We sell low-priced gadgets and toys under our own brand and have them made under contract. We want a foldable mini camera quadcopter as a gift for beginners, and it must be cheap to make: cost weighs in every choice.

1. Volume: 200,000 a year.
2. Folded, with its propellers on, it fits a box of 125 x 95 x 48 mm. Open, it stays within 170 mm square over the blades.
3. It weighs no more than 70 g ready to fly.
4. It hovers for 10 minutes on a charge, indoors or in calm air.
5. It is unfolded and folded by hand, without tools, and stays in either state by itself.
6. The user sees a forward view and a view straight down on a phone, choosing between them. The forward view tilts by hand from level to at least 60 degrees down, and stays where it is put.
7. It flies from a 2.4 GHz handset or a phone at 50 m, and holds its height without help.
8. The battery is swapped without tools and charged outside the craft from a USB outlet. It can't be inserted or charged the wrong way round, and the bare cell is never exposed.
9. If a rotor is blocked, all rotors stop within half a second.
10. A push of 10 N at the end of any arm, or on the camera, breaks nothing.
11. It stands on a polished table without marking it, with at least 5 mm under the body and camera at any tilt.
12. Users can change a damaged propeller. Optional blade guards, to be designed later, need places to clip on.

## Design

**What has to lift what**

I start with the mass, because thrust, battery and flight time hang on it. My budget is 54 g. The pieces as drawn add up to about 61.5 g, an estimate until one is weighed, so I size the rotors for that: 61.5 / 4 = 15.4 g each in hover.

Induced power for a given thrust falls as the propeller grows. A 45 mm propeller would need 55/45 = 1.22 times the power of a 55 mm one, and cost nearly a fifth of the hover time. A much larger one needs more torque at a lower speed, and so gearing: two gears and another bearing at each of four corners. I take 55 mm, driven directly by a 7 x 16 mm brushed coreless motor. Brushless motors would last longer, but each needs a three-phase driver, which a cheap product can't carry.

At 3.7 V the motor runs at 55,000 rpm unloaded, or 5,760 rad/s, so it gives 3.7 / 5,760 = 0.64 mN m per ampere. I estimate 0.8 mN m in hover, about 1.35 A with losses, against 1.0 mN m rated and 1.6 mN m at peak. Full throttle on a half-charged cell should give some 23 g per rotor: 4 x 23 / 61.5 = 1.5 times the weight. Late in a flight, with hot motors, I expect only 1.2 times. That is enough for a gentle toy, and thin.

**Folding 149 mm into a small box**

With the rotors clear of each other and of the body, the blades span 147 x 149 mm. A rigid frame therefore can't meet the folded size. Arms that fold upward would put lift on their latches. I let them swing level about upright posts instead: lift then goes through the hub into the ears above and below, and the detent only has to stop the arm from swinging. The front arms fold aft and the rear ones forward, through 130 degrees, with 25 mm from pivot to rotor.

The motor hangs below its propeller in a pod, and the pod continues down as the leg. No separate landing gear is needed. The price is an order of folding: all blades turn at one height, so the rear arms open first and close last.

The same arm serves all four corners. Its hub lets the motor leads out on either side, so one pair of tools makes 800,000 arms a year. Each arm is two ABS halves closed by one screw, which lets the leads, plunger and spring be laid in from above.

**Holding the arm**

An acetal plunger clicks into V notches in the 4.4 mm post. The spring is 0.45 mm wire on a 1.95 mm mean diameter with four coils: 70,000 x 0.45⁴ / (8 x 1.95³ x 4) = 12 N/mm. Pressed 0.5 mm in a notch it gives 6 N, and 0.95 mm on the plain post 11.5 N. Without friction that makes about 17 mN m. With friction on the post and in the guide I estimate 55 mN m, or 2.2 N at the pod, to be tested. The open notch lies 6 degrees beyond the stop, so the plunger keeps the arm pressed against it.

A 10 N push at the pod of an open arm bears on the stop 3.7 mm from the pivot: 10 x 25 / 3.7 = 68 N. One ear alone would take all of it, so a block in the upper shell meets the arm's upper half and a lug on the lower frame meets the lower half. Over about 3.2 mm² that is 21 MPa. Pushed lengthwise at the foot, 28 mm below, the arm's neck sees 280 N mm on a section modulus of 17.5 mm³, or 16 MPa if the halves act as one box. Two teeth key them together for that. The root, where the leads leave, is weaker; I estimate under 30 MPa.

The leads roll into a loop inside the ear as the arm folds, and a fork on the frame grips them so that the movement never reaches the plug.

**Battery, boards and eyes in one stack**

The battery is the heaviest item, so it sits in the middle. A belly hatch would compete with the downward camera, so the pack slides out at the tail. The flight board lies above it. The video board lies below, behind vents, close to both cameras so that their ribbons stay short.

The cell is 24 x 50 x 7 mm, 0.85 Ah. The peak of 11 A is 11 / 0.85 = 13 C, within its 15 C. It is enclosed in a welded ABS case. One contact blade lies flat and the other upright, so neither craft nor charger can be plugged in reversed, and a rib on the lid stops an upside-down pack at the mouth. A thumb tab under the tail releases it.

A bought USB lead in the box charges the pack outside the craft. It ends in the same keyed plug as the craft's. The single-cell lithium charger in its USB plug draws no more than 0.5 A, which any USB outlet gives, and stops at 4.2 V. A full charge takes at least 0.85 / 0.5 = 1.7 hours, or 1.2 / 0.5 = 2.4 hours with the larger cell called for below. A faster charger would cost more and need a stronger outlet.

The flight board carries the barometer, the inertial sensor and a shunt in each motor's circuit. The video board reads one camera at a time over one bus.

The nose camera turns on two 2.4 mm stub axles held between frame and belly cover. A rubber pad is squeezed onto each, and together they give about 3 mN m of friction; the camera's weight makes about 0.1 mN m. That is cheaper than a servo, and the brief asks for tilt by hand.

**Tools for 200,000 a year**

Injection moulding suits the volume. The shells are ABS with 1 mm walls, and their openings either run out to an edge or are cut up and down, so those tools open straight. The snap hooks' barbs are formed through windows in the frame's floor. Only the battery tray needs slides, two of them, between its floor and its latch. Propellers are PP, which bends in a strike, and feet are TPE. Motors, cell, cameras, switch, connectors and the 18 identical tapping screws are bought.

**Putting it together**

Arms, camera, video board and battery are built first as units. The belly unit goes onto the frame, then the lamps and the flight board, then the arms drop onto their posts. Seven plugs are pressed in with the top still off. The upper shell carries no lead, and four screws down the pivot posts close it. The same four screws open it for repair: unplug, lift out the arm, fit another. Propellers simply press onto the shafts.

**Against the brief**

The changes called for below aren't drawn in the model that follows, and the model can't be released without them. The larger cell alters the bay, so the folded size and ground clearance below must be checked again with it.

- Folded size: met, for a box of 125 x 95 x 48 mm. 84.6 mm long and 42.4 mm high; 103 mm wide with the blades laid together, and under 110 mm however they are turned.
- Open size: met, 147 x 149 mm within 170 mm square.
- Mass: 61.5 g as drawn, above my own budget, and about 68.5 g with the larger cell. That is only 1.5 g under the limit, on an estimate; to be weighed.
- Ten-minute hover: missed on paper, and to be tested. I estimate 4.9 A from the pack, less than the motors' 4 x 1.35 A because they draw on it for only part of each switching cycle. 0.85 Ah / 4.9 A = 10.4 minutes, with the cell drained completely. Ten minutes take 4.9 / 6 = 0.82 Ah, or 96% of it, and a cell that must still lift the craft can't be emptied so far. The pack needs a larger cell, of about 1.2 Ah: with its bigger tray it adds some 7 g, hover then draws 4.9 x (68.5 / 61.5)¹·⁵ = 5.8 A, and ten minutes take 0.96 Ah, or 80% of it. The bay must grow too, and late in a flight the thrust falls to 1.2 x 61.5 / 68.5 = 1.08 times the weight, so whether the craft still holds its height on a low battery must be tested before that cell is settled. Each motor would also take 1.35 x 68.5 / 61.5 = 1.5 A in hover, all that the controller allows in the mean over 20 s, so the craft must get lighter or the motors stronger.
- Folding by hand: met without tools. The holding force is to be tested, as is the life of the leads in their loops.
- Views and tilt: the range is met, level to 70 degrees down where 60 are asked. The pads' friction and the picture transmission are to be tested.
- Control by handset or phone, range of 50 m and height hold: to be tested.
- Battery: met for tool-free swapping, polarity and enclosure, and for charging outside the craft, by the USB lead in the box.
- Blocked rotor: not shown, and to be tested. The controller cuts all motors after 0.3 s at the 2.6 A limit, but the propellers then coast unbraked. Their run-down must be worked out, and the delay cut or a brake added if it outlasts the 0.2 s left. A blocked motor reaches 2.6 A only above 2.6 x 0.7 = 1.8 V, so the controller needs a lower limit at low throttle.
- 10 N push: by the figures above the open arm holds a level push toward its stop, below the 40 MPa or so at which ABS yields, and swings shut under one the other way. With the camera level, an upward push at the middle of the snout puts about 20 MPa in the axles; 8 mm to the side it puts 20 x (1 + 8 / 14.3) = 31 MPa in the nearer one, whose sharp root needs a radius. An upward push on an arm, the folded arm and the lowered camera are to be tested.
- Ground clearance: met against 5 mm, with 8.4 mm under the belly camera and 6.0 mm under the nose camera at full tilt. The soft feet's marking is to be tested.
- Propellers and guards: each pod has three lugs for guards, which meets that need. Propellers press on and pull off; the force by hand is to be tested.
- Cost: not costed; parts, tools and assembly must be priced before release.

design.py (build123d, millimetres) builds the pieces and their assembly, and ends with product, the parts list, where each made piece names the folder of its shop programs. Its other words: bodies: what moves as one, the first standing still; joins: how the copies of a body hold; joints: a tree, each at 0 in the pose drawn; after: joints that move first; holds_by: the pair that keeps a setting, or hand, or load; lifted: off the floor for this move; flexible: thin and springy; stops: copies that meet at the end of a range; followers: pushed along until they touch; springs: their two ends; cables: drawn only; order: each copy with the way it comes from, and how far; show: about six seconds of the product at work; comes_out: pulls right out; bends: pressed aside as the other moves; in_place: wound, tied or threaded where it sits; limbs: a latch, tab or flap that bends as part of its piece; yearly: how many are made in a year; spec: the ratings, loads, sizes and flows of such a product; drives: what moves each axis; balances: it walks, flies, swims or balances. Part 1 of 3:

FILE: design.py
"""The craft's own axes: X to starboard, Y forward, Z up, the origin amid the four pivots at the middle of the arms.
Outlines are lists of corners (x, y, radius); those of symmetric pieces give the starboard half from nose to tail."""

import math

from build123d import *


WALL, THIN_WALL = 1, 0.95
DRAFT, SHUT_OFF = 1, 3
PLAY = 0.15  # a side, where mouldings slide on each other
GRIP = 0.04  # interference of pressed seats
SIDES = (1, -1)

# Heights
CROWN_Z = 8.4
SEAM_Z = -2.4  # upper shell on lower frame
SHOULDER_Z = SEAM_Z - WALL
TUB_Z = -9.5  # lower frame on belly cover
BAY_Z = TUB_Z + WALL
BELLY_Z = -14.5
PANEL_Z = -17
FOOT_Z = -28

# Folding arms
REAR_PIVOT = (25.5, -30.8)
FRONT_PIVOT = (25, 31.2)
REAR_FOLDED, FRONT_FOLDED = 95, -85  # headings of the starboard arms, from +X toward +Y
FOLD = 130
ARM_LENGTH = 25
ARM_HALF = 2.25
ARM_ROOT, ARM_NECK = (1.8, 4.2), (21.5, 2.9)  # along the arm, half width
HUB_R, HUB_PLAY = 3.5, 0.1
POST_D, POST_TOP = 4.4, 2.8
ARM_SCREW_AT, ARM_SCREW_Z = 13.2, 2.8
WIRE_WINDOW_END = 2.9
TOOTH = (3.9, 5.1, 1)  # from, to, height: it keys an arm's halves, so that they bend as one box
# The leads leave along the hub, and a fork at the ear's root grips them. As the arm folds, they roll into a loop
# of radius 2 on the ear's closed side, 4 mm from where the arm shuts on the shell
FORK_AT, FORK_TURN = (9.6, -1), -60  # from the pivot toward the ear's root, and across toward its closed side; degrees
FORK_LENGTH, FORK_SLOT, FORK_ZS = 1.8, 0.9, (-0.9, 0.5)
LOOP = ((5.6, 3.85, 40), (8, 5.2, 0), (9.9, 3.2, -90))  # places and headings, as for the fork; long enough to stay slack at the open stop

# Ears
EAR_R, EAR_SPREAD, EAR_REACH, EAR_CHAMFER = 5, 4.5, 17, 0.9
REAR_EAR, FRONT_EAR = -36, 34  # headings
EAR_UNDER_Z, EAR_TOP_Z = -4, 4.6
EAR_BOSS_D, POST_FOOT_D = 6.2, 5.4
# The block in each upper ear that the open arm's root meets, along and across that arm
STOP_BLOCK = [(ARM_ROOT[0] - 0.02, -3.2, 0), (0.6, -3.65, 0), (-1, -3.65, 0), (-1, -4.5, 0), (ARM_ROOT[0] - 0.02, -4.4, 0)]
# Under it, a lug on the lower ear meets the arm's lower half, so that both ears and both halves share the load
STOP_LUG, STOP_LUG_Z = [*STOP_BLOCK[:3], (-1, -4.85, 0), (0.6, -4.85, 0), (STOP_BLOCK[0][0], -4.55, 0)], -1.1

# Detents: a sprung plunger in each arm clicks into two V notches of the post
# The spring gives 6 N in a notch and 11.5 N on the post: an arm holds about 55 mN m, or 2.2 N at its pod
NOTCH_DEPTH, NOTCH_SLOPE = 0.45, 24  # lift of the plunger; degrees
NOTCH_BEYOND = 6  # degrees past the open stop, so that the plunger keeps the arm pressed on it
NOTCH_RAMP = (0.45, 1.2)  # deeper at the post's top, over this height: it pushes the plunger back as the arm goes on
PLUNGER_WIDTH, PLUNGER_HEIGHT, PLUNGER_TRAVEL, PLUNGER_CHAMFER, PLUNGER_PLAY = 1.8, 2.3, 0.7, 0.3, 0.06
PLUNGER_GUIDE_END, GUIDE_WALL, PLUNGER_COLLAR, PLUNGER_TAIL_D = 6, 1.1, (0.9, 2.6), 1.3
PLUNGER_NOSE = POST_D / 2 - NOTCH_DEPTH + PLUNGER_WIDTH / 2
SPRING_WIRE, SPRING_D, SPRING_COILS, SPRING_FREE, SPRING_FITTED = 0.45, 2.4, 4, 4.6, 4.1
SPRING_AT = PLUNGER_GUIDE_END + PLUNGER_COLLAR[0] + SPRING_FREE - SPRING_FITTED + 0.1  # off the post, the spring lies in the arm unloaded
SPRING_SEAT = SPRING_AT + SPRING_FITTED

# Motors: coreless 7 x 16
MOTOR_D, MOTOR_LENGTH, MOTOR_NOSE_D = 7, 16, 2.5
SHAFT_D, SHAFT_OUT = 1, 5
MOTOR_Z = 6.8  # front face
MOTOR_SEAT_Z = MOTOR_Z - MOTOR_LENGTH
MOTOR_RIBS, MOTOR_RIB_SIZE, MOTOR_GRIP = 6, (0.8, 2.8), 0.09  # crush ribs of the seat, and their interference

# Pods and feet
POD_R, LEG_R, LEG_Z = 4.6, 3.7, -22
LEG_FLOOR = 2.2  # the socket of the foot
LEG_SLOTS, LEG_SLOT_Z, LEG_SLOT_WIDTH = 3, -8, 1.6
DUCT_WIDTH, DUCT_OUT, DUCT_Z, DUCT_FLARE = 3.4, 5.7, -12.4, 1.1
DUCT_WALL = 1.3  # it closes the pod's ring across the leads' groove
LUG_HEIGHT = 3
SIDE_LUG = [(-0.4, 4, 0), (2.6, 3.4, 0), (2.2, 6.4, 0.9), (-0.4, 6.4, 0.3)]
TIP_LUG = [(4, -1.2, 0), (5.8, -1.2, 0), (5.8, 1.2, 0), (4, 1.2, 0)]
FOOT_STEPS = ((3.6, -23), (2.65, -24.8), (1.9, FOOT_Z))  # radius, lower end
FOOT_STEM_D, FOOT_BARB = 3, 0.35  # the solid barb is wetted and pushed through the leg's floor

# Propellers
PROP_R = 27.5
BLADE_Z = 11.8
BLADE_CAMBER = 0.025  # fall of the section at 1 mm from its middle
# Radius, half chord, pitch in degrees and greatest thickness
BLADE = ((1, 1.3, 8, 1.2), (4, 2.4, 19, 1), (9, 3.2, 22, 0.9), (15, 3.6, 17, 0.85), (21, 3.35, 13, 0.82), (24.5, 2.65, 12, 0.8), (26.6, 1.6, 11, 0.8), (PROP_R, 0.45, 11, 0.3))
# Share of the chord from the nose, share of the thickness: the section keeps PP's least wall to 1 mm from its edges
AEROFOIL = ((0, 0), (0.025, 0.5), (0.1, 0.88), (0.3, 1), (0.6, 1), (0.8, 0.92), (0.92, 0.56), (1, 0))
BLADE_LAND = 0.25  # what is left at the edges
PROP_HUB_D, PROP_HUB_Z, PROP_TOP_Z = 3.6, 8.4, 14.4
REAR_BLADE, FRONT_BLADE = 33.5, 29.5  # headings as folded

# Upper shell and lower frame
WAIST_X, NOSE_Y = 16.6, 39
SHOULDERS = [(13.4, NOSE_Y, 1.5), (19.8, 33.4, 0), (19.8, 15.2, 1), (WAIST_X, 11.5, 0), (WAIST_X, -18.5, 0), (19.4, -24, 0), (19.4, -33.5, 0), (16.4, -36.4, 0), (12.8, -38.6, 2)]
SKIRT_Z, SKIRT_LEAN, SHOULDER_CHAMFER = 2.2, 0.25, 0.4
NOSE_LOBE = [(11.8, 37.2, 0), (15.3, 36.4, 0), (15.1, 39.7, 1), (11.8, 39.7, 0.5)]
TAIL_BAND = [(13.7, -38.45, 0), (15.7, -37.2, 0), (15.3, -36.4, 0), (13.7, -37.4, 0)]
DECK_Z = 5.1
DECK = [(10.4, 36.2, 2.5), (15.2, 31, 0), (15.8, 16, 2), (15.2, 11, 0), (15.2, -17, 0), (15.6, -24, 0), (15.2, -31.6, 0), (13.4, -34.8, 0), (10.2, -36.8, 2.5)]
CANOPY_Z, CANOPY_BEVEL = 7.7, 2
CANOPY = [(6, 22.5, 3), (8.8, 19, 0), (10.8, 12, 4), (11.3, 7, 0), (11.6, -11, 0), (11.4, -19, 0), (10.6, -26.5, 0), (9, -30, 0), (6, -32, 3)]
BONNET = (([(5.5, 37.4, 1.5), (7.5, 19, 1)], 3.6), ([(4.2, 34.6, 1.2), (6.4, 19, 1)], 5.9), ([(3.4, 22.5, 1), (4.2, 19, 1)], 8))
BROW = ([(12.4, -35, 0), (12.4, -39.2, 1.5), (6.5, -40.4, 0)], [(9.4, -35, 0), (9.4, -37, 1.5), (5.5, -37.8, 0)])
BROW_TOP_Z = 4.9
GILL_SIZE, GILL_X, GILL_YS = (2.6, 1), 13.2, (-12, -9.5, -7, -4.5)
TUB_TOP = [(16.4, 33.8, 0.6), (16.4, -18, 0), (15.9, -31, 0), (14.9, -36.6, 0)]
TUB_BOTTOM = [(16.3, 33.1, 0.6), (16.3, -18.1, 0), (14.9, -27, 0), (14.6, -30.7, 0)]
BAY_X, BAY_FRONT_Y, BAY_TOP_Z = 13.6, 24.5, 1.6
BAY = [(15.3, BAY_FRONT_Y, 0.5), (15.3, -17.5, 0), (BAY_X, -26.5, 0), (BAY_X, -45, 0)]
BAY_RIB_X, BAY_RIB_YS = 13.8, (-15, -8, 7.5)
BAY_RIB_OUT, BOARD_POST_OUT = WAIST_X - WALL - 0.3, 14.9  # at the seam; under the flight board, where the upper shell leans in
# Rails on the floor and runners under the roof guide the battery; each begins with a ramp
RAIL_YS, RAIL_HEIGHT, RAMP = ((-28.5, -7), (0.5, BAY_FRONT_Y + 0.3)), 1.3, (2.5, 0.9)
RUNNER_X, RUNNER_YS = 12.5, ((-39.5, -29), (-17, -13.2), (19.5, 24))
FENCE = [(13.75, -32.5, 0), (13.75, -26.5, 0), (14.6, -22, 0), (15.5, -22, 0), (14.65, -26.5, 0), (14.65, -32.5, 0)]  # between the rear leads and the battery
FLOOR_WINDOWS = ((6, -20, -11), (10.5, -9, -1.5), (8.2, 0.3, 5), (10.5, 6.8, 19))  # half width, from, to
LEAD_SLOT = (13.5, 15.2, -6.5, 0)  # it passes the link's plug edge on

# Belly cover
COVER_RIM = [(16.3, 33.1, 0.6), (16.3, -18.1, 14), (11.9, -36, 3.2)]
COVER_KNEE_Z = -11.5
COVER_KNEE = [(16.25, 32.6, 0.6), (16.25, -18.1, 14), (11.8, -35.9, 3.2)]
COVER_FACE = [(13.9, 29.3, 0.3), (13.9, -22.2, 10), (10.3, -35.6, 2)]
PANEL_BASE = (12, -17.3, 26.2)  # half width, rear, front
PANEL_TOP = (10.3, -15, 24.5)
VENT_WIDTH, VENT_LENGTH, VENT_PITCH = 0.85, 3.7, 2.86
VENT_ROWS = ((-11.3, 6, 0), (-6.7, 7, 0), (-0.5, 6, 4), (4.2, 7, 3), (8.8, 6, 0), (13.5, 7, 0), (18.1, 6, 0))  # y, places, those left out for the camera
EYE_Y, EYE_PAD, EYE_PAD_Z = 1.4, 10, -17.5
EYE_BOSS, EYE_BARREL = (4.85, -18.5), (3.7, -19.6)  # radius, face
EYE_CONE_R, EYE_HOLE_R, EYE_SEAT_Z = 2.5, 1.05, -17.8
DIMPLE_D, DIMPLE_PIP_D, DIMPLE_DEPTH, DIMPLE_YS = 2, 0.8, 0.2, (-19.4, 22.1)
HOOK_WINDOW = (9.4, 11.4, 0.6, 4.7)
HOOK_X, HOOK_BARB, HOOK_SILL_Z = 10.9, 0.45, -15
BARB_Z = HOOK_SILL_Z - 0.05
RIDGE_X, RIDGE_WIDTH, RIDGE_Z, RIDGE_YS = -13.85, 4.6, -16.4, (-9.3, 15.2)
RIDGE_WINDOW = (-15.2, -13.3, -0.4, 4.6)
THUMB_NOTCH_X, THUMB_NOTCH_Y, THUMB_NOTCH_R = 8, -24.4, 2.8
CATCH_Z, PRONG_Y = -12.7, -32.6

# Nose camera
TILT_Y = 31
TILT = 70
CAMERA_HALF, CAMERA_EDGE = (13.2, 5.3), 1.3
CAMERA_HEEL_R = 3  # the rear edges, which swing past the frame's wall as the camera tilts
CAMERA_WALL, CAMERA_DRAFT = 1.1, 0.6  # they leave 8.3 for the module and its ribbon
CAMERA_BACK, CAMERA_SEAM, CAMERA_FRONT, SNOUT_FRONT = -3.4, 3.1, 8.7, 11.6  # ahead of the tilt axis
SNOUT_HALF, SNOUT_TAPER = 9.1, 12  # at its root; degrees
CHEEK_X, RECESS_Y, CAMERA_NOTCH_Y = 13.45, 25.5, 26.9
STUB_D, STUB_END = 2.4, 15.2
CAMERA_SCREW_X, CAMERA_STOP_X = 9.6, 10
# A rubber pad on each stub, squeezed by 15%, presses with 1.2 N: together they hold 3 mN m; the camera's weight gives 0.1
BRAKE_SIZE, BRAKE_LENGTH, BRAKE_SQUEEZE, BRAKE_X = 1.5, 3, 0.45, 14.3
BRAKE_Z = TUB_Z + STUB_D / 2 - BRAKE_SQUEEZE
RIBBON_SLOT, RIBBON_DROP = (11.5, 1), 1.4
MODULE_SIZE, MODULE_BASE, MODULE_BARREL_D, MODULE_BARREL = 8, 2.6, 5.6, 2  # 8 x 8 camera module
LENS_D, LENS_HEIGHT = 1.9, 0.7
RIBBON_WIDTHS, RIBBON_THICKNESS = (6.5, 10.5), 0.12  # neck, 20-way tail at 0.5 pitch
RIBBON_SOCKET, RIBBON_TAIL, RIBBON_OVER_BOARD = (13.1, 5.6, 2), (3, 0.3), 0.55  # Hirose FH12-20S: its body; length and thickness of the stiffened tail in it
TAPE_SIZE = 7

# Battery
PACK_Z, PACK_KNEE_Z, PACK_SEAM_Z = BAY_Z, -1.8, 0.4
PACK_BOTTOM = [(13.3, 24.4, 1), (13.3, -35.2, 5), (8.4, -38.3, 3)]
PACK_KNEE = [(13.41, 24.51, 1.1), (13.41, -39.7, 1.8), (6.2, -40.9, 13)]
PACK_TOP = [(13.45, 24.55, 1.1), (13.45, -40.1, 1.5), (6, -41.2, 14)]
PACK_TOP_Z = PACK_SEAM_Z + WALL
RAIL_X = PACK_BOTTOM[0][0] + PLAY
CELL_SIZE, CELL_REAR_Y = (24, 50, 7), -33
CELL_BOARD = (21, 3, 3.6)
DIRECTOR = (0.5, 0.3)  # energy director of the ultrasonic weld: width, height
KEY_X, KEY_YS, KEY_HEIGHT = 9.4, (14, 24), 0.7  # a rib on the lid: upside down, the pack stops at the mouth
TAB_X, TAB_FRONT_Y, TAB_THICKNESS, TAB_ROOT_Y = 7.4, -26.8, 1.6, -37.4
TAB_SPRING_Y = -37.1  # inner face of the tab's root
DISH_SIZE, DISH_Y, DISH_DEPTH, DISH_RIBS, DISH_RIB_PITCH = (6.8, 4), -31.5, 0.7, 3, 2.1
TONGUE_X, TONGUE_TIP_Y = 4.4, -21.6
LATCH_LIFT = 6  # degrees
PACK_TRAVEL = 64
# Battery connector: one blade lies flat and one stands upright, so that no plug or charger goes in reversed
SOCKET_BODY, SOCKET_NECK_X, SOCKET_LIP, SOCKET_FUNNEL = (8, 4.4, 2.7), 3.2, 0.8, 0.4
SOCKET_Z = PACK_SEAM_Z - SOCKET_BODY[2]
BLADE_PINS, BLADE_PIN_LENGTH = ((1.5, 1.6, 0.6), (-1.5, 0.6, 1.6)), 3.4  # plus, minus: x, width, height
PLUG_Y, PLUG_LENGTH, PLUG_TAIL_D, PLUG_HOLE_D = 25.5, 3, 1.1, 1.3

# Boards, lamps, button and screws
BOARD_THICKNESS = 0.8
FLIGHT_Z = 2.5
FLIGHT_TOP_Z = FLIGHT_Z + BOARD_THICKNESS
FLIGHT_X, FLIGHT_YS = 12.2, (-28.2, 25.2)
FLIGHT_NOSE, FLIGHT_TAIL = (8.5, 29), (2.5, -34.2)  # tongues: half width, end
FLIGHT_TAB_X, FLIGHT_TAB_HALF, FLIGHT_TAB_YS = 14.5, 1.5, (BAY_RIB_YS[2], -25.5)
FLIGHT_SCREWS = [(side * 6.6, 26.9) for side in SIDES]
BATTERY_PADS = [(x, PLUG_Y + PLUG_LENGTH / 2 - 0.2) for x, _, _ in BLADE_PINS]
# Molex Pico-EZmate 78171 sockets, whose keyed plugs are pressed in from above: ways, place, heading of the leads
HEADER_PITCH, HEADER_RIM, HEADER_YS, HEADER_HEIGHT, HEADER_WALL = 1.2, 0.9, (-2.5, 2), 1.55, 0.4
LEAD_PLUG_FRONT, LEAD_Z = -HEADER_YS[0] - HEADER_WALL, (HEADER_WALL + HEADER_HEIGHT) / 2
MOTOR_HEADERS = [(2, (side * 9, y), 90 - side * 90) for y in (-19, 16.6) for side in SIDES]
LAMP_HEADERS = [(3, (side * 8.7, 22.2), 90) for side in SIDES]  # three ways, so that no motor's plug fits
LINK_HEADER = (4, (9, -3.2), 0)
LINK_PITCH = 1.5
VIDEO_LINK_PADS = [(5.3 + k * LINK_PITCH, -3.2) for k in range(4)]
AERIAL_PAD = (-3.8, 27.4)
BAROMETER_AT, PAD_SIZE, PAD_R = (0, -23), (6, 6, 4), 1
VIDEO_Z = -12.7
VIDEO_X, VIDEO_YS, VIDEO_TONGUE = 11.2, (-4.5, 21), (7.6, 24.3)
VIDEO_SCREWS = [(s * 9.3, 9.1) for s in SIDES]
VIDEO_AERIAL_PAD = (-8, 6.3)
BELLY_SOCKET_Y, NOSE_SOCKET_Y = 16.8, 20.2  # mouths of the ribbon sockets
COVER_SCREWS = [(s * 9.3, y) for y in (-13, 22.7) for s in SIDES]
SCREW_D, SCREW_LENGTH, SCREW_HEAD = 1.4, 4, (2.7, 1.15)
PILOT_D, CLEAR_D, BOSS_D, WELL_D = 1.1, 1.6, 3, 3.1
WELL_Z = BAY_Z - 1.3
EAR_SCREW_Z = POST_TOP + WALL
BUTTON_Y, BUTTON_D, BUTTON_FLANGE_D, BUTTON_PROUD, BUTTON_TRAVEL = 6, 5, 6.8, 0.5, 0.25
BUTTON_FLANGE_Z = CROWN_Z - WALL - 0.25  # clear of the roof, so that no tolerance holds the switch down
SWITCH_SIZE, SWITCH_BODY, SWITCH_HEIGHT, SWITCH_PLUNGER_D = 5.1, 1.1, 1.5, 2
LAMP_X, LAMP_Y, LAMP_Z, LAMP_D, LAMP_LEG_X, LAMP_LEG = 8.8, 34.2, -0.3, 3, 1.25, 4
TAIL_LENS_X, TAIL_LENS_YS, TAIL_LENS_HEIGHT, LIGHT_PIPE_X = 6.1, (-41.7, -37.6), 1.8, 1.5
TAIL_LENS_BOW, LIGHT_PIPE_Y = 0.3, FLIGHT_TAIL[1] - 0.6
AERIAL_D, CONTROL_AERIAL_D = 1.1, 0.8
CONTROL_AERIAL = ((-0.6, 35.5, 2.5), (9.5, 35.3, 2.3), (14.6, 32.4, 2.1))
LEAD_D, POWER_LEAD_D = 0.5, 1.5  # AWG 30; AWG 22 in silicone
AERIAL_OUTSIDE, AERIAL_EXIT = ((-13.85, -8.6, -15.7), (-22.7, -33, -17.5)), (-0.2, -1, -0.15)

# Each corner: name, pivot, heading of the ear and of the folded arm, +1 if it opens clockwise from above, heading of the blade
CORNERS = [
    (f"{end} {side}", (s * pivot[0], pivot[1]), 90 + s * (ear - 90), 90 + s * (folded - 90), s * hand, s * blade)
    for end, pivot, ear, folded, hand, blade in (("rear", REAR_PIVOT, REAR_EAR, REAR_FOLDED, 1, REAR_BLADE), ("front", FRONT_PIVOT, FRONT_EAR, FRONT_FOLDED, -1, FRONT_BLADE))
    for side, s in (("right", 1), ("left", -1))
]
PIVOTS = [corner[1] for corner in CORNERS]


# Sketch helpers
def plan(corners, z, inset=0):
    """A level face through corners (x, y, radius), drawn in by inset."""
    points = [Vector(x, y, z) for x, y, _ in corners]
    turn = math.copysign(1, sum(a.cross(b).Z for a, b in zip(points, points[1:] + points[:1])))
    runs = []
    for k, (_, _, radius) in enumerate(corners):
        before, after = (points[k] - points[k - 1]).normalized(), (points[(k + 1) % len(points)] - points[k]).normalized()
        corner = points[k] + Vector(0, 0, turn).cross(before + after) * (inset / (1 + before.dot(after)))
        if radius:
            radius = max(radius - math.copysign(1, turn * before.cross(after).Z) * inset, 0.2)
            half = math.radians(before.get_angle(after)) / 2
            reach, bulge = radius * math.tan(half), radius / math.cos(half) - radius
            runs.append([corner - before * reach, corner + (after - before).normalized() * bulge, corner + after * reach])
        else:
            runs.append([corner])
    edges = []
    for run, following in zip(runs, runs[1:] + runs[:1]):
        edges += [Edge.make_three_point_arc(*run)] if len(run) == 3 else []
        edges.append(Edge.make_line(run[-1], following[0]))
    return Face(Wire(edges))


def both(half):
    return [*half, *((-x, y, r) for x, y, r in reversed(half))]


def oblong(x0, x1, y0, y1, r=0):
    return [(x0, y0, r), (x1, y0, r), (x1, y1, r), (x0, y1, r)]


def centred(half_x, half_y, r=0):
    return oblong(-half_x, half_x, -half_y, half_y, r)


def on_side(corners, side):
    return [(side * x, y, r) for x, y, r in corners]


def turned(corners, origin, heading, hand=1):
    """Corners given along and across a heading, laid out from origin."""
    c, s = math.cos(math.radians(heading)), math.sin(math.radians(heading))
    return [(origin[0] + u * c - hand * v * s, origin[1] + u * s + hand * v * c, r) for u, v, r in corners]


def lean(height, angle=DRAFT):
    return abs(height) * math.tan(math.radians(angle))


def drafted(corners, z0, z1, angle=DRAFT, inset=0):
    """Two sections for a loft that narrows from z0 to z1."""
    return [plan(corners, z0, inset), plan(corners, z1, inset + lean(z1 - z0, angle))]


def upright(corners, z0, z1):
    return drafted(corners, z0, z1, 0)


def round_drafted(at, d, z0, z1, angle=DRAFT):
    """Two circles for a boss or a cored hole that narrows from z0 to z1."""
    return [Face(Wire.make_circle(r, Plane((*at, z)))) for r, z in ((d / 2, z0), (d / 2 - lean(z1 - z0, angle), z1))]


def lathe_profile(points, x=0, y=0):
    """A half section (radius, z, corner radius) standing on the upright axis through x, y."""
    return Plane((x, y, 0), (1, 0, 0), (0, -1, 0)) * plan(points, 0)


def side_profile(points):
    """A section (y, z, corner radius) in the middle plane of the craft."""
    return Plane.YZ * plan(points, 0)


def in_ear(corners, pivot, ear, hand):
    """Corners given from a pivot toward its ear's root, and across toward the ear's closed side."""
    return turned(corners, pivot, ear + 180, hand)


def ear_plan(pivot, heading, z, inset=0, reach=EAR_REACH):
    r, spread = EAR_R - inset, math.radians(EAR_SPREAD)
    u, v = r * math.sin(spread), r * math.cos(spread)
    root = v + (reach + u) * math.tan(spread)
    a, tip, b, c, d = [(x, y, z) for x, y, _ in turned([(u, -v, 0), (r, 0, 0), (u, v, 0), (-reach, root, 0), (-reach, -root, 0)], pivot, heading)]
    return Face(Wire([Edge.make_three_point_arc(a, tip, b), Edge.make_line(b, c), Edge.make_line(c, d), Edge.make_line(d, a)]))


# Upper shell
def shell_sections(depth=0):
    """The skin of the upper shell, or a face that lies depth inside it."""
    return [
        plan(both(SHOULDERS), SEAM_Z - depth, depth),
        plan(both(SHOULDERS), SKIRT_Z - 0.55 * depth, SKIRT_LEAN + depth),
        plan(both(DECK), DECK_Z - 0.9 * depth, 0.8 * depth),
        plan(both(CANOPY), CANOPY_Z - depth, 0.5 * depth),
        plan(both(CANOPY), CROWN_Z - depth, CANOPY_BEVEL + 0.3 * depth),
    ]


def upper_ear_sections(pivot, heading, depth=0):
    side = lean(EAR_TOP_Z - SEAM_Z)
    levels = ((SEAM_Z - depth, depth), (EAR_TOP_Z - EAR_CHAMFER - 0.7 * depth, side + depth), (EAR_TOP_Z - 1.15 * depth, side + EAR_CHAMFER + 0.55 * depth))
    return [ear_plan(pivot, heading, z, inset, EAR_REACH - depth) for z, inset in levels]


def arm_way_sections(pivot, folded, hand):
    """The room that an arm sweeps; its two ends are the stops."""
    opened = turned([(ARM_ROOT[0], -1, 0), (ARM_ROOT[0], -8, 0), (12, -8, 0), (12, 12, 0)], pivot, folded - hand * FOLD, hand)
    flank = turned([(*ARM_NECK, 0), (*ARM_ROOT, 0)], pivot, folded, hand)
    return [plan(opened + flank, SEAM_Z - 1, -0.02 - lean(2 * SEAM_Z - 1, SHUT_OFF)), plan(opened + flank, -SEAM_Z, -0.02)]


def lug_notch_sections(pivot, folded, hand):
    """Room in an upper ear's wall for the lower ear's stop lug."""
    notch = turned(oblong(STOP_LUG[2][0] - PLAY, ARM_ROOT[0] + 1, -6, -3), pivot, folded - hand * FOLD, hand)
    return drafted(notch, SEAM_Z - 1, STOP_LUG_Z + PLAY, SHUT_OFF, -lean(STOP_LUG_Z + PLAY - SEAM_Z + 1, SHUT_OFF))


def bay_mouth_sections():
    return [plan(oblong(-BAY_X, BAY_X, -45, -32), z, -lean(z - BAY_TOP_Z)) for z in (SEAM_Z - 1, BAY_TOP_Z)]


def lamp_arch(side, grow=0):
    """The window of a head lamp, open to the seam."""
    r, foot = LAMP_D / 2 + PLAY + grow, SEAM_Z - 1
    arch = plan([(-r - 0.1, foot, 0), (r + 0.1, foot, 0), (r, LAMP_Z + r, r - 0.1), (-r, LAMP_Z + r, r - 0.1)], 0)
    return Plane((side * LAMP_X, NOSE_Y + 1, 0), (1, 0, 0), (0, -1, 0)) * arch


TAIL_NOTCH, TAIL_NOTCH_Z = oblong(-TAIL_LENS_X - 0.05, TAIL_LENS_X + 0.05, -43, -35.8), BAY_TOP_Z + TAIL_LENS_HEIGHT + 0.1

KEY_NOTCH = oblong(KEY_X - 0.85, KEY_X + 0.85, -43, -34)


def roof_ribs():
    """Runners that keep the battery down, and ribs that keep the flight board's tabs on their posts."""
    length, rise = RAMP
    with BuildPart() as ribs:
        for side in SIDES:
            for y0, y1 in RUNNER_YS:
                levels = ((BAY_TOP_Z, y0 + length, 0), (BAY_TOP_Z + rise, y0, 0.01), (CROWN_Z, y0 - 0.07, 0.07))
                loft([plan(on_side(oblong(RUNNER_X - grow, RUNNER_X + THIN_WALL + grow, start, y1 + grow), side), z) for z, start, grow in levels], ruled=True)
            for y in FLIGHT_TAB_YS:
                rib = oblong(RUNNER_X, RUNNER_X + THIN_WALL, y - FLIGHT_TAB_HALF, y + FLIGHT_TAB_HALF)
                loft(drafted(on_side(rib, side), FLIGHT_TOP_Z + 0.05, CROWN_Z, -DRAFT), ruled=True)
        loft(shell_sections(WALL / 2), ruled=True, mode=Mode.INTERSECT)
    return ribs.part


def make_upper_shell():
    with BuildPart() as shell:
        loft(shell_sections(), ruled=True)
        loft([plan(both(half), z) for half, z in BONNET], ruled=True)
        loft([plan(both(BROW[0]), BAY_TOP_Z), plan(both(BROW[1]), BROW_TOP_Z)], ruled=True)
        for _, pivot, heading, *_ in CORNERS:
            loft(upper_ear_sections(pivot, heading), ruled=True)
        for side in SIDES:
            loft([*drafted(on_side(NOSE_LOBE, side), SEAM_Z, SKIRT_Z - 1.2, 2), plan(on_side(NOSE_LOBE, side), SKIRT_Z - 0.4, 0.9)], ruled=True)
            loft(drafted(on_side(TAIL_BAND, side), SEAM_Z, SKIRT_Z - 0.2, 2), ruled=True)
        loft(shell_sections(WALL), ruled=True, mode=Mode.SUBTRACT)
        for _, pivot, heading, folded, hand, _ in CORNERS:
            loft(upper_ear_sections(pivot, heading, WALL), ruled=True, mode=Mode.SUBTRACT)
            loft(arm_way_sections(pivot, folded, hand), ruled=True, mode=Mode.SUBTRACT)
        # Each ear's boss takes the end of its post and sinks the screw; beside it hangs the arm's stop
        for pivot in PIVOTS:
            loft(round_drafted(pivot, EAR_BOSS_D, EAR_TOP_Z - WALL / 2, -SEAM_Z))
            loft(round_drafted(pivot, POST_D + 0.4, -SEAM_Z, POST_TOP, 25), mode=Mode.SUBTRACT)
        for _, pivot, _, folded, hand, _ in CORNERS:
            opened = folded - hand * FOLD
            loft(drafted(turned(STOP_BLOCK, pivot, opened, hand), -SEAM_Z, SEAM_Z + 0.1, 0.6), ruled=True)
            loft(upright(turned([(1.3, -2.3, 0), (-1, -2.3, 0), *STOP_BLOCK[3:], STOP_BLOCK[0]], pivot, opened, hand), -SEAM_Z, EAR_TOP_Z - EAR_CHAMFER), ruled=True)
            loft(lug_notch_sections(pivot, folded, hand), ruled=True, mode=Mode.SUBTRACT)
        with Locations(*[(*pivot, EAR_TOP_Z) for pivot in PIVOTS]):
            CounterBoreHole(CLEAR_D / 2, WELL_D / 2, EAR_TOP_Z - EAR_SCREW_Z, 3)
        # Battery mouth with the notch for the pack's key, lamp windows, gills and button hole
        loft(bay_mouth_sections(), ruled=True, mode=Mode.SUBTRACT)
        add(roof_ribs())
        loft(drafted(KEY_NOTCH, BAY_TOP_Z - 0.5, BAY_TOP_Z + KEY_HEIGHT, SHUT_OFF), ruled=True, mode=Mode.SUBTRACT)
        loft(upright(TAIL_NOTCH, BAY_TOP_Z - 1, TAIL_NOTCH_Z), ruled=True, mode=Mode.SUBTRACT)
        for side in SIDES:
            extrude(lamp_arch(side), 3, dir=(0, -1, 0), mode=Mode.SUBTRACT)
        with BuildSketch(Plane.XY.offset(SKIRT_Z + 2)):
            with Locations(*[(side * GILL_X, y) for side in SIDES for y in GILL_YS]):
                SlotOverall(*GILL_SIZE)
        extrude(amount=CROWN_Z, mode=Mode.SUBTRACT)
        with Locations((0, BUTTON_Y, CROWN_Z)):
            CounterSinkHole(BUTTON_D / 2 + PLAY, BUTTON_D / 2 + PLAY + 0.25, 2, 90)
    return shell.part


# Lower frame
def recess_sections(z0, z1):
    return drafted(oblong(-CHEEK_X - lean(z1 - z0), CHEEK_X + lean(z1 - z0), RECESS_Y, 45), z0, z1)


def hook_window(side):
    return on_side(oblong(HOOK_X - 0.1, HOOK_X + 1.4, HOOK_WINDOW[2] + 0.1, HOOK_WINDOW[3] - 0.1), side)


SOCKET_RELIEF = oblong(-SOCKET_BODY[0] / 2 - 0.6, SOCKET_BODY[0] / 2 + 0.6, BAY_FRONT_Y - 1, PLUG_Y + 0.3)
SOCKET_RELIEF_Z = SEAM_Z - 0.3
RIBBON_WAY = oblong(-RIBBON_SLOT[0] / 2 - 0.2, RIBBON_SLOT[0] / 2 + 0.2, BAY_FRONT_Y - 1, RECESS_Y + 1)


def stub_seat():
    """The seat of the camera's stub axles, half in the frame and half in the cover."""
    return Face(Wire.make_circle(STUB_D / 2 + PLAY / 2, Plane((0, TILT_Y, TUB_Z), z_dir=(1, 0, 0))))


def notch_sections(pivot, heading):
    """A V notch down a post, with a ramp at its top."""
    slope = math.radians(NOTCH_SLOPE)
    apex, (deeper, ramp) = PLUNGER_NOSE - PLUNGER_WIDTH / 2 / math.cos(slope), NOTCH_RAMP
    sections = []
    for z, shift in ((SEAM_Z, lean(SEAM_Z, 0.6)), (POST_TOP - ramp, -lean(POST_TOP - ramp, 0.6)), (POST_TOP, -deeper)):
        flank = apex + shift + 2 * math.tan(slope)
        sections.append(plan(turned([(apex + shift, 0, 0.6), (flank, -2, 0), (3.4, -2, 0), (3.4, 2, 0), (flank, 2, 0)], pivot, heading), z))
    return sections


def fork_plan(pivot, ear, hand, half):
    (x, y, _), = in_ear([(*FORK_AT, 0)], pivot, ear, hand)
    return turned(oblong(0, FORK_LENGTH, -half, half), (x, y), ear + 180 + hand * FORK_TURN)


def make_lower_frame():
    hook_y0, hook_y1 = HOOK_WINDOW[2] + 0.4, HOOK_WINDOW[3] - 0.4
    with BuildPart() as frame:
        for outline in (both(SHOULDERS), *(on_side(NOSE_LOBE, side) for side in SIDES)):
            loft([plan(outline, SHOULDER_Z, SHOULDER_CHAMFER), *upright(outline, SHOULDER_Z + SHOULDER_CHAMFER, SEAM_Z)], ruled=True)
        loft([plan(both(TUB_BOTTOM), TUB_Z), *upright(both(TUB_TOP), SHOULDER_Z, SHOULDER_Z + SHOULDER_CHAMFER)], ruled=True)
        loft(upright(both([(13, -27, 0), (13, -31, 0), (11.7, -35.8, 3.2)]), TUB_Z, BAY_Z), ruled=True)  # floor over the cover's prongs
        for _, pivot, heading, *_ in CORNERS:
            loft([ear_plan(pivot, heading, z, inset) for z, inset in ((EAR_UNDER_Z, EAR_CHAMFER), (EAR_UNDER_Z + EAR_CHAMFER - 0.1, 0), (SEAM_Z, 0))], ruled=True)
            pocket = ((z, lean(z - SEAM_Z, 2 * DRAFT)) for z in (SEAM_Z, EAR_UNDER_Z + WALL))
            loft([ear_plan(pivot, heading, z, 1.3 + inset, 7 - inset) for z, inset in pocket], ruled=True, mode=Mode.SUBTRACT)
        loft(drafted(both(BAY), BAY_Z, 0, -DRAFT), ruled=True, mode=Mode.SUBTRACT)
        loft(recess_sections(TUB_Z, SHOULDER_Z), ruled=True, mode=Mode.SUBTRACT)
        # Pivot posts with the detents' notches, and the stop lugs beside them
        for _, pivot, _, folded, hand, _ in CORNERS:
            post = [(0, EAR_UNDER_Z + WALL, 0), (POST_FOOT_D / 2 + 0.05, EAR_UNDER_Z + WALL, 0), (POST_FOOT_D / 2, SEAM_Z, 0)]
            post += [(POST_D / 2 + 0.02, SEAM_Z, 0), (POST_D / 2 - 0.03, POST_TOP - 0.2, 0), (POST_D / 2 - 0.2, POST_TOP, 0), (0, POST_TOP, 0)]
            revolve(lathe_profile(post, *pivot), Axis((*pivot, 0), (0, 0, 1)))
            for heading in (folded, folded - hand * (FOLD + NOTCH_BEYOND)):
                loft(notch_sections(pivot, heading), ruled=True, mode=Mode.SUBTRACT)
            loft(drafted(turned(STOP_LUG, pivot, folded - hand * FOLD, hand), EAR_UNDER_Z + WALL, STOP_LUG_Z, inset=-0.02), ruled=True)
        with Locations(*[(*pivot, POST_TOP) for pivot in PIVOTS]):
            Hole(PILOT_D / 2, SCREW_LENGTH + 0.5)
        # The battery's rails, room for its socket, and ribs that set the upper shell; the foremost carry the flight board
        loft(drafted(SOCKET_RELIEF, SOCKET_RELIEF_Z, SEAM_Z, -30), ruled=True, mode=Mode.SUBTRACT)
        for side in SIDES:
            for y0, y1 in RAIL_YS:
                rail = [(RAIL_X + 0.6, y0, 0), (RAIL_X + THIN_WALL, y0, 0), (RAIL_X + THIN_WALL, y1, 0), (RAIL_X, y1, 0), (RAIL_X, y0 + RAMP[0], 0)]
                loft(drafted(on_side(rail, side), BAY_Z, BAY_Z + RAIL_HEIGHT), ruled=True)
            for y in BAY_RIB_YS:
                head = (FLIGHT_Z, BOARD_POST_OUT) if y in FLIGHT_TAB_YS else (SEAM_Z + 1, BAY_RIB_OUT)
                loft(drafted(on_side(oblong(BAY_RIB_X - 0.06, 16, y - 0.6, y + 0.6), side), BAY_Z - 0.3, SEAM_Z, 0.6), ruled=True)
                loft([plan(on_side(oblong(BAY_RIB_X + 0.02, out, y - 0.52, y + 0.52), side), z, lean(z - SEAM_Z, 0.6)) for z, out in ((SEAM_Z, BAY_RIB_OUT), head)], ruled=True)
            # The fence carries the board's rear tab, and a lip beside the tab sets it
            loft(drafted(on_side(FENCE, side), SEAM_Z, FLIGHT_Z, 0.6, -0.04), ruled=True)
            lip = oblong(FLIGHT_TAB_X + 0.1, FLIGHT_TAB_X + 0.1 + WALL, FLIGHT_TAB_YS[1] - 0.55, FLIGHT_TAB_YS[1] + 0.55)
            loft(drafted(on_side(lip, side), SEAM_Z, FLIGHT_TOP_Z - 0.2, 0.6), ruled=True)
        # Bosses of the flight board, and the forks that grip the motors' leads
        for at in FLIGHT_SCREWS:
            loft(round_drafted(at, BOSS_D + 0.1, SEAM_Z, FLIGHT_Z))
            loft(round_drafted(at, PILOT_D, FLIGHT_Z, FLIGHT_Z - SCREW_LENGTH, 0), mode=Mode.SUBTRACT)
        for _, pivot, ear, _, hand, _ in CORNERS:
            loft(drafted(fork_plan(pivot, ear, hand, FORK_SLOT / 2 + WALL), SEAM_Z, FORK_ZS[1]), ruled=True)
            slot = fork_plan(pivot, ear, hand, FORK_SLOT / 2)
            loft([*upright(slot, FORK_ZS[0], FORK_ZS[1] - 0.3), plan(slot, FORK_ZS[1], -0.3)], ruled=True, mode=Mode.SUBTRACT)
        # Wells of the cover's screws, openings in the floor, and the two snap hooks
        for at in COVER_SCREWS:
            loft(round_drafted(at, WELL_D + 2 * WALL, TUB_Z, WELL_Z - WALL))
        with Locations(*[(*at, BAY_Z) for at in COVER_SCREWS]):
            CounterBoreHole(CLEAR_D / 2, WELL_D / 2, BAY_Z - WELL_Z, 3)
        for opening in (*(oblong(-half, half, *ys, 1.5) for half, *ys in FLOOR_WINDOWS), oblong(*LEAD_SLOT, 0.5), *map(hook_window, SIDES)):
            extrude(plan(opening, BAY_Z), WALL, dir=(0, 0, -1), mode=Mode.SUBTRACT)
        for side in SIDES:
            blade = ((TUB_Z, HOOK_X - 1.15, HOOK_X - 0.1, 0), (BARB_Z, HOOK_X - 0.95, HOOK_X, 0.1))
            barb = ((BARB_Z, HOOK_X - 0.95, HOOK_X + HOOK_BARB, 0.1), (BARB_Z - 0.25, HOOK_X - 0.94, HOOK_X + HOOK_BARB, 0.11), (BARB_Z - 1.2, HOOK_X - 0.9, HOOK_X - 0.15, 0.13))
            for levels in (blade, barb):
                loft([plan(on_side(oblong(x0, x1, hook_y0 + dy, hook_y1 - dy), side), z) for z, x0, x1, dy in levels], ruled=True)
        # Cheeks: cored from below, with the upper half of the camera's seats and the slots of its friction pads;
        # a gap in the wall behind lets the ribbon swing, and a pad on each cheek stops the camera level
        extrude(stub_seat(), STUB_END + 0.2, both=True, mode=Mode.SUBTRACT)
        for side in SIDES:
            loft(drafted(on_side(oblong(CHEEK_X + WALL, 15.45, RECESS_Y + 0.2, TILT_Y - STUB_D / 2 - WALL - 0.1), side), TUB_Z, SHOULDER_Z - 1, 0.6), ruled=True, mode=Mode.SUBTRACT)
            slot = oblong(CHEEK_X - 0.5, BRAKE_X + BRAKE_SIZE / 2 + 0.1, TILT_Y - BRAKE_SIZE / 2, TILT_Y + BRAKE_SIZE / 2)
            loft(drafted(on_side(slot, side), TUB_Z, BRAKE_Z + BRAKE_LENGTH), ruled=True, mode=Mode.SUBTRACT)
        loft(drafted(RIBBON_WAY, TUB_Z, TUB_Z + 4, SHUT_OFF), ruled=True, mode=Mode.SUBTRACT)
        for side in SIDES:
            pad = oblong(CAMERA_STOP_X, CHEEK_X + 0.5, TILT_Y + CAMERA_SEAM - 1.6, TILT_Y + CAMERA_SEAM + 0.6)
            loft(upright(on_side(pad, side), SHOULDER_Z, TUB_Z + CAMERA_HALF[1] + 0.02), ruled=True)
        # Cradles of the head lamps
        for side in SIDES:
            for y0, y1 in ((LAMP_Y + 1.05, LAMP_Y + 2.3), (NOSE_Y - 1.3, NOSE_Y - 0.1)):
                loft(upright(oblong(side * LAMP_X - LAMP_D / 2, side * LAMP_X + LAMP_D / 2, y0, y1), SEAM_Z, LAMP_Z - 0.7), ruled=True)
            with Locations(Location((side * LAMP_X, NOSE_Y, LAMP_Z), (90, 0, 0))):
                Hole(LAMP_D / 2 + 0.03, 5)
    return frame.part


# Belly cover
def cover_sections(depth=0):
    return [plan(both(COVER_RIM), TUB_Z + depth, depth), plan(both(COVER_KNEE), COVER_KNEE_Z + 0.4 * depth, depth), plan(both(COVER_FACE), BELLY_Z + depth, 0.55 * depth)]


def panel_sections(depth=0):
    (x0, rear0, front0), (x1, rear1, front1) = PANEL_BASE, PANEL_TOP
    return [plan(oblong(-x0, x0, rear0, front0, 0.3), BELLY_Z + depth, 0.55 * depth), plan(oblong(-x1, x1, rear1, front1, 0.3), PANEL_Z + depth, 0.55 * depth)]


def ridge_sections(depth=0):
    """The round-backed ridge that holds the root of the video aerial."""
    ridge = oblong(RIDGE_X - RIDGE_WIDTH / 2, RIDGE_X + RIDGE_WIDTH / 2, *RIDGE_YS, 0.5)
    r = RIDGE_WIDTH / 2 - 0.4 - depth
    sections = [plan(ridge, COVER_KNEE_Z + depth, depth - 0.05)]
    for angle in (0, 25, 50, 72, 90):
        inset, z = depth + r * (1 - math.cos(math.radians(angle))), RIDGE_Z + depth + r * (1 - math.sin(math.radians(angle)))
        sections.append(plan(oblong(ridge[0][0] + inset, ridge[1][0] - inset, RIDGE_YS[0] + depth + 0.2 * (inset - depth), RIDGE_YS[1] - inset, 0.2), z))
    return sections


def thumb_notch_sections(grow=0):
    notch = [(THUMB_NOTCH_X, -40, 0), (THUMB_NOTCH_X, THUMB_NOTCH_Y, THUMB_NOTCH_R), (-THUMB_NOTCH_X, THUMB_NOTCH_Y, THUMB_NOTCH_R), (-THUMB_NOTCH_X, -40, 0)]
    return drafted(notch, BELLY_Z, TUB_Z + 2, inset=-grow)


def cover_room(depth=WALL):
    """The hollow of the cover, kept back from the prongs' tips, the thumb notch and the cheeks."""
    with BuildPart() as room:
        loft(cover_sections(depth), ruled=True)
        loft(drafted(oblong(-20, 20, PRONG_Y + depth, CAMERA_NOTCH_Y + 1.2 - depth), TUB_Z + 1, BELLY_Z), ruled=True, mode=Mode.INTERSECT)
        loft(thumb_notch_sections(depth), ruled=True, mode=Mode.SUBTRACT)
        loft(panel_sections(depth), ruled=True)
        loft(ridge_sections(depth), ruled=True)
    return room.part


CAMERA_NOTCH = oblong(-CHEEK_X, CHEEK_X, CAMERA_NOTCH_Y, 36)
TONGUE_GATE = oblong(-TONGUE_X - 0.4, TONGUE_X + 0.4, THUMB_NOTCH_Y - 1, THUMB_NOTCH_Y + 2)
AERIAL_NOTCH = oblong(RIDGE_X - 0.85, RIDGE_X + 0.85, RIDGE_YS[0] - 0.5, RIDGE_YS[0] + 3, 0.5)

def make_belly_cover():
    (boss_r, boss_z), (barrel_r, barrel_z) = EYE_BOSS, EYE_BARREL
    eye = [(0, PANEL_Z, 0), (boss_r, PANEL_Z, 0), (boss_r - 0.05, boss_z, 0.35), (barrel_r, boss_z, 0), (barrel_r - 0.05, barrel_z, 0.35)]
    eye += [(EYE_CONE_R, barrel_z, 0), (EYE_HOLE_R, EYE_SEAT_Z - WALL, 0), (0, EYE_SEAT_Z - WALL, 0)]
    vents = [(VENT_PITCH * (k - (places - 1) / 2), y) for y, places, missing in VENT_ROWS for k in range(places) if abs(k - (places - 1) / 2) >= missing / 2]
    with BuildPart() as cover:
        loft(cover_sections(), ruled=True)
        loft(panel_sections(), ruled=True)
        loft(ridge_sections(), ruled=True)
        loft(drafted(turned(centred(EYE_PAD / 2, EYE_PAD / 2, 0.3), (0, EYE_Y), 0), PANEL_Z, EYE_PAD_Z, 5), ruled=True)
        revolve(lathe_profile(eye, 0, EYE_Y), Axis((0, EYE_Y, 0), (0, 0, 1)))
        add(cover_room(), mode=Mode.SUBTRACT)
        # Notches for the thumb tab and the nose camera; the tab's hook catches behind the low part of the wall
        loft(thumb_notch_sections(), ruled=True, mode=Mode.SUBTRACT)
        loft(drafted(TONGUE_GATE, CATCH_Z, TUB_Z + 1, -DRAFT), ruled=True, mode=Mode.SUBTRACT)
        loft(drafted(CAMERA_NOTCH, BELLY_Z, TUB_Z, -0.6), ruled=True, mode=Mode.SUBTRACT)
        extrude(stub_seat(), STUB_END + 0.2, both=True, mode=Mode.SUBTRACT)
        # Bosses for the frame's screws and the video board, and the sills of the snap hooks
        for at, top in (*((at, WELL_Z - WALL) for at in COVER_SCREWS), *((at, VIDEO_Z) for at in VIDEO_SCREWS)):
            loft(round_drafted(at, BOSS_D, PANEL_Z + WALL - 0.05, top))
            loft(round_drafted(at, PILOT_D, top, PANEL_Z + 0.7, 0), mode=Mode.SUBTRACT)
        x0, x1, y0, y1 = HOOK_WINDOW
        for side in SIDES:
            loft(upright(on_side(oblong(HOOK_X + 0.1, x1 + 0.1, y0 - 0.1, y1 + 0.1), side), HOOK_SILL_Z, BELLY_Z + WALL), ruled=True)
            loft(upright(on_side(oblong(x0, x1, y0, y1), side), PANEL_Z, HOOK_SILL_Z), ruled=True, mode=Mode.SUBTRACT)
            loft(upright(on_side(oblong(x0, HOOK_X + 0.1, y0, y1), side), HOOK_SILL_Z, BELLY_Z + WALL), ruled=True, mode=Mode.SUBTRACT)
        # Seat and aperture of the belly camera
        with Locations((0, EYE_Y, PANEL_Z + WALL)):
            CounterBoreHole(EYE_HOLE_R, MODULE_BARREL_D / 2 + 0.08, PANEL_Z + WALL - EYE_SEAT_Z, 4)
        loft(round_drafted((0, EYE_Y), MODULE_BARREL_D + 0.7, PANEL_Z + WALL, PANEL_Z + WALL - 0.3, 45), mode=Mode.SUBTRACT)
        # Vents, the ridge's window and notch, and the two dimples
        with BuildSketch(Plane.XY.offset(PANEL_Z)):
            with Locations(*vents):
                SlotOverall(VENT_LENGTH, VENT_WIDTH, rotation=90)
        extrude(amount=WALL, mode=Mode.SUBTRACT)
        loft(upright(oblong(*RIDGE_WINDOW, 0.2), RIDGE_Z, BELLY_Z), ruled=True, mode=Mode.SUBTRACT)
        loft(upright(AERIAL_NOTCH, RIDGE_Z, BELLY_Z), ruled=True, mode=Mode.SUBTRACT)
        for y, z in zip(DIMPLE_YS, (BELLY_Z, PANEL_Z)):
            loft(round_drafted((0, y), DIMPLE_D + 1, z + WALL, z + WALL + DIMPLE_DEPTH, 45))
            loft(round_drafted((0, y), DIMPLE_D, z, z + DIMPLE_DEPTH, 45), mode=Mode.SUBTRACT)
            loft(round_drafted((0, y), DIMPLE_PIP_D, z + DIMPLE_DEPTH, z + 0.05, 30))
    return cover.part


# Arms: along +X from the pivot, split at z = 0
POD_AXIS = Axis((ARM_LENGTH, 0, 0), (0, 0, 1))
ARM_PLAN = [(ARM_ROOT[0], -ARM_ROOT[1], 0), (ARM_NECK[0] + 1, -ARM_NECK[1] + 0.07, 0), (ARM_NECK[0] + 1, ARM_NECK[1] - 0.07, 0), (*ARM_ROOT, 0)]
ARM_CHANNEL = [(ARM_ROOT[0] + WALL, WALL - ARM_ROOT[1] + 0.1, 0), (ARM_NECK[0] + 1, WALL - ARM_NECK[1] + 0.1, 0)]
ARM_CHANNEL += [(u, -v, r) for u, v, r in reversed(ARM_CHANNEL)]
WIRE_WINDOW = oblong(0, WIRE_WINDOW_END, -5, 5)
DUCT_GROOVE = oblong(ARM_LENGTH - DUCT_OUT + DUCT_WALL, ARM_LENGTH - 2, -DUCT_WIDTH / 2 + WALL - 0.1, DUCT_WIDTH / 2 - WALL + 0.1)
POD_GAP = oblong(ARM_LENGTH - POD_R - 0.5, ARM_LENGTH - 2, -0.9, 0.9)  # from the pod into the arm's channel


def arm_half(side):
    """Beam and hub of the upper (1) or lower (-1) half: a channel for the motor's leads and the detent."""
    root = [(ARM_ROOT[0] - 1, -ARM_ROOT[1] - 0.07, 0), *ARM_PLAN[1:3], (ARM_ROOT[0] - 1, ARM_ROOT[1] + 0.07, 0)]
    floor = side * (ARM_HALF - WALL)
    with BuildPart() as half:
        loft([plan(root, 0), plan(root, side * (ARM_HALF - 0.4)), plan(root, side * ARM_HALF, 0.4)], ruled=True)
        loft(upright(oblong(-1, ARM_ROOT[0], -5, 5), -3, 3), ruled=True, mode=Mode.SUBTRACT)
        extrude(plan(ARM_CHANNEL, 0), abs(floor), dir=(0, 0, side), mode=Mode.SUBTRACT)
        if side < 0:  # the leads leave beside the hub, on either side
            extrude(plan(WIRE_WINDOW, 0), abs(floor), dir=(0, 0, side), mode=Mode.SUBTRACT)
        bore, guide = POST_D / 2 + HUB_PLAY, PLUNGER_WIDTH / 2 + PLUNGER_PLAY
        loft(upright(oblong(HUB_R - 0.8, PLUNGER_GUIDE_END, -guide - GUIDE_WALL, guide + GUIDE_WALL), 0, floor), ruled=True)
        Cylinder(bore + 0.4, 2 * ARM_HALF, mode=Mode.SUBTRACT)
        hub = [(bore, 0, 0), (HUB_R, 0, 0), (HUB_R, side * ARM_HALF, 0), (bore + 0.2, side * ARM_HALF, 0), (bore, side * (ARM_HALF - 0.3), 0)]
        revolve(lathe_profile(hub), Axis.Z)
        # A tooth on each wall of the lower guide sits in a gap of the upper one
        x0, x1, height = TOOTH
        top = height + (0.1 if side > 0 else 0)
        wall = guide + GUIDE_WALL + (0.05 if side > 0 else 0)
        loft([plan(oblong(x0 + lean(z, 5), x1 - lean(z, 5), -wall, wall), z) for z in (0, top)], ruled=True, mode=Mode.SUBTRACT if side > 0 else Mode.ADD)
        loft(upright(oblong(0, PLUNGER_GUIDE_END, -guide, guide), -floor, floor), ruled=True, mode=Mode.SUBTRACT)
    return half.part


def leg_slot_sections(heading):
    slot = [(LEG_R - 1.2, LEG_SLOT_WIDTH / 2 + 0.2, LEG_Z - 1), (MOTOR_D / 2 - 0.6, LEG_SLOT_WIDTH / 2, LEG_SLOT_Z)]
    return [plan(turned(oblong(inner, 6, -half, half), (ARM_LENGTH, 0), heading), z) for inner, half, z in slot]


LEG_SLOT_HEADINGS = [k * 360 / LEG_SLOTS for k in range(LEG_SLOTS)]


def make_arm_bottom():
    bore, floor = MOTOR_D / 2 + 0.03, LEG_Z + LEG_FLOOR
    leg = [(0, 0, 0), (POD_R, 0, 0), (POD_R - 0.14, MOTOR_SEAT_Z, 0), (LEG_R, LEG_Z, 0), (0, LEG_Z, 0)]
    stem = FOOT_STEM_D / 2
    hollow = [(0, 0, 0), (bore + 0.1, 0, 0), (bore, MOTOR_SEAT_Z, 0), (bore - 0.35, MOTOR_SEAT_Z, 0)]
    hollow += [(LEG_R - WALL, floor, 0), (stem, floor, 0), (stem, LEG_Z + 0.3, 0), (stem + 0.3, LEG_Z, 0), (0, LEG_Z, 0)]
    duct = [(ARM_LENGTH - DUCT_OUT, DUCT_WIDTH / 2, 0.6), (ARM_LENGTH - 3.3, DUCT_WIDTH / 2 + DUCT_FLARE, 0), (ARM_LENGTH - 2, DUCT_WIDTH / 2, 0)]
    duct += [(u, -v, r) for u, v, r in reversed(duct)]
    with BuildPart() as arm:
        add(arm_half(-1))
        revolve(lathe_profile(leg, ARM_LENGTH), POD_AXIS)
        loft([*drafted(duct, WALL - ARM_HALF, DUCT_Z + 0.5, 0.6), plan(duct, DUCT_Z, 0.5)], ruled=True)
        for lug in (SIDE_LUG, [(u, -v, r) for u, v, r in SIDE_LUG], TIP_LUG):  # the guards clip on these
            loft(drafted(turned(lug, (ARM_LENGTH, 0), 0), 0, -LUG_HEIGHT), ruled=True)
        revolve(lathe_profile(hollow, ARM_LENGTH), POD_AXIS, mode=Mode.SUBTRACT)
        loft(drafted(DUCT_GROOVE, 0, DUCT_Z + WALL, 0.6), ruled=True, mode=Mode.SUBTRACT)
        loft(upright(POD_GAP, 0, WALL - ARM_HALF), ruled=True, mode=Mode.SUBTRACT)
        for heading in LEG_SLOT_HEADINGS:
            loft(leg_slot_sections(heading), ruled=True, mode=Mode.SUBTRACT)
        # Crush ribs round the motor, and the screw's boss, whose flat side seats the detent's spring
        (width, height), crest = MOTOR_RIB_SIZE, (MOTOR_D - MOTOR_GRIP) / 2
        for k in range(MOTOR_RIBS):
            levels = ((crest, 0), (crest, height), (bore + 0.08, height + 1))
            loft([plan(turned(oblong(r, bore + 0.3, -width / 2, width / 2), (ARM_LENGTH, 0), (k + 0.5) * 360 / MOTOR_RIBS), MOTOR_SEAT_Z + z) for r, z in levels], ruled=True)
        loft(round_drafted((ARM_SCREW_AT, 0), BOSS_D, WALL - ARM_HALF, ARM_SCREW_Z - WALL, 0))
        loft(upright(oblong(SPRING_SEAT, ARM_SCREW_AT, -SPRING_D / 2, SPRING_D / 2), WALL - ARM_HALF, SPRING_D / 2), ruled=True)
        with Locations((ARM_SCREW_AT, 0, ARM_SCREW_Z - WALL)):
            Hole(PILOT_D / 2, SCREW_LENGTH - WALL + 0.35)
    return arm.part


def make_arm_top():
    bore, top = MOTOR_D / 2 + 0.03, MOTOR_Z + 0.2 + WALL
    cap = [(0, 0, 0), (POD_R, 0, 0), (POD_R - 0.1, top, 1.1), (0, top, 0)]
    nose = MOTOR_NOSE_D / 2 + 0.3
    hollow = [(0, 0, 0), (bore + 0.08, 0, 0), (bore, top - WALL, 0.3), (nose, top - WALL, 0), (nose, top, 0), (0, top, 0)]
    with BuildPart() as arm:
        add(arm_half(1))
        revolve(lathe_profile(cap, ARM_LENGTH), POD_AXIS)
        revolve(lathe_profile(hollow, ARM_LENGTH), POD_AXIS, mode=Mode.SUBTRACT)
        loft(upright(POD_GAP, 0, ARM_HALF - WALL), ruled=True, mode=Mode.SUBTRACT)
        # The screw's seat, over a pocket that the lower half's boss registers in
        loft(round_drafted((ARM_SCREW_AT, 0), BOSS_D + 2.4, ARM_HALF, ARM_SCREW_Z, 30))
        loft(round_drafted((ARM_SCREW_AT, 0), BOSS_D + 0.17, ARM_HALF - WALL, ARM_SCREW_Z - WALL, 8), mode=Mode.SUBTRACT)
        with Locations((ARM_SCREW_AT, 0, ARM_SCREW_Z)):
            Hole(CLEAR_D / 2, WALL)
    return arm.part


def make_foot():
    (flange, flange_z), (step, step_z), (tip, tip_z) = FOOT_STEPS
    stem, neck = FOOT_STEM_D / 2, LEG_Z + LEG_FLOOR
    profile = [(0, tip_z, 0), (tip - 0.04, tip_z, 1.6), (tip, step_z, 0), (step - 0.04, step_z, 0.3), (step, flange_z, 0), (flange - 0.03, flange_z, 0.3), (flange, LEG_Z, 0)]
    profile += [(stem, LEG_Z, 0), (stem, neck, 0), (stem + FOOT_BARB, neck + 0.05, 0), (stem + FOOT_BARB, neck + 0.6, 0), (stem - 0.3, neck + 2.4, 0), (0, neck + 2.4, 0)]
    with BuildPart() as foot:
        revolve(lathe_profile(profile), Axis.Z)
    return foot.part


def make_detent_plunger():
    """In the arm's coordinates: a round, chamfered nose, a collar that keeps it in the arm, and a tail that carries the spring."""
    with BuildPart() as plunger:
        with BuildSketch():
            with Locations((PLUNGER_NOSE, 0)):
                Circle(PLUNGER_WIDTH / 2)
                Rectangle(SPRING_AT - PLUNGER_NOSE, PLUNGER_WIDTH, align=(Align.MIN, Align.CENTER))
        extrude(amount=PLUNGER_HEIGHT / 2, both=True)
        chamfer([e for e in plunger.edges().filter_by(Plane.XY) if e.center().X < SPRING_AT - 0.1], PLUNGER_CHAMFER)
        with Locations((SPRING_AT, 0)):
            Box(*PLUNGER_COLLAR, PLUNGER_HEIGHT, align=(Align.MAX, Align.CENTER, Align.CENTER))
        with BuildSketch(Plane.YZ.offset(SPRING_AT)):
            Circle(PLUNGER_TAIL_D / 2)
        extrude(amount=SPRING_FITTED - PLUNGER_TRAVEL)
        chamfer(plunger.edges().group_by(Axis.X)[-1], 0.2)
    return plunger.part


def make_detent_spring():
    with BuildPart() as spring:
        with BuildSketch():
            Circle(SPRING_D / 2)
            Circle(SPRING_D / 2 - SPRING_WIRE, mode=Mode.SUBTRACT)
        extrude(amount=SPRING_FITTED)
    return spring.part


# Rotors
def blade_point(r, c, pitch, hand, height=0):
    """A point over the cambered, twisted middle face of the blade along +X; c runs toward +Y."""
    return Vector(r, c, height + hand * math.tan(math.radians(pitch)) * c - BLADE_CAMBER * c * c)


def blade_sections(hand):
    """Aerofoils from root to tip: cambered, with a round nose and a tapered trailing edge."""
    sections, shares = [], [math.sqrt(share) for share, _ in AEROFOIL]
    for r, half, pitch, thickness in BLADE:
        upper, lower = ([blade_point(r, hand * half * (1 - 2 * share), pitch, hand, way * (BLADE_LAND + (thickness - BLADE_LAND) * full) / 2) for share, full in AEROFOIL] for way in SIDES)
        faces = [Edge.make_spline(points, parameters=shares) for points in (upper, lower)]
        sections.append(Face(Wire([faces[0], Edge.make_line(upper[-1], lower[-1]), faces[1], Edge.make_line(lower[0], upper[0])])))
    return sections
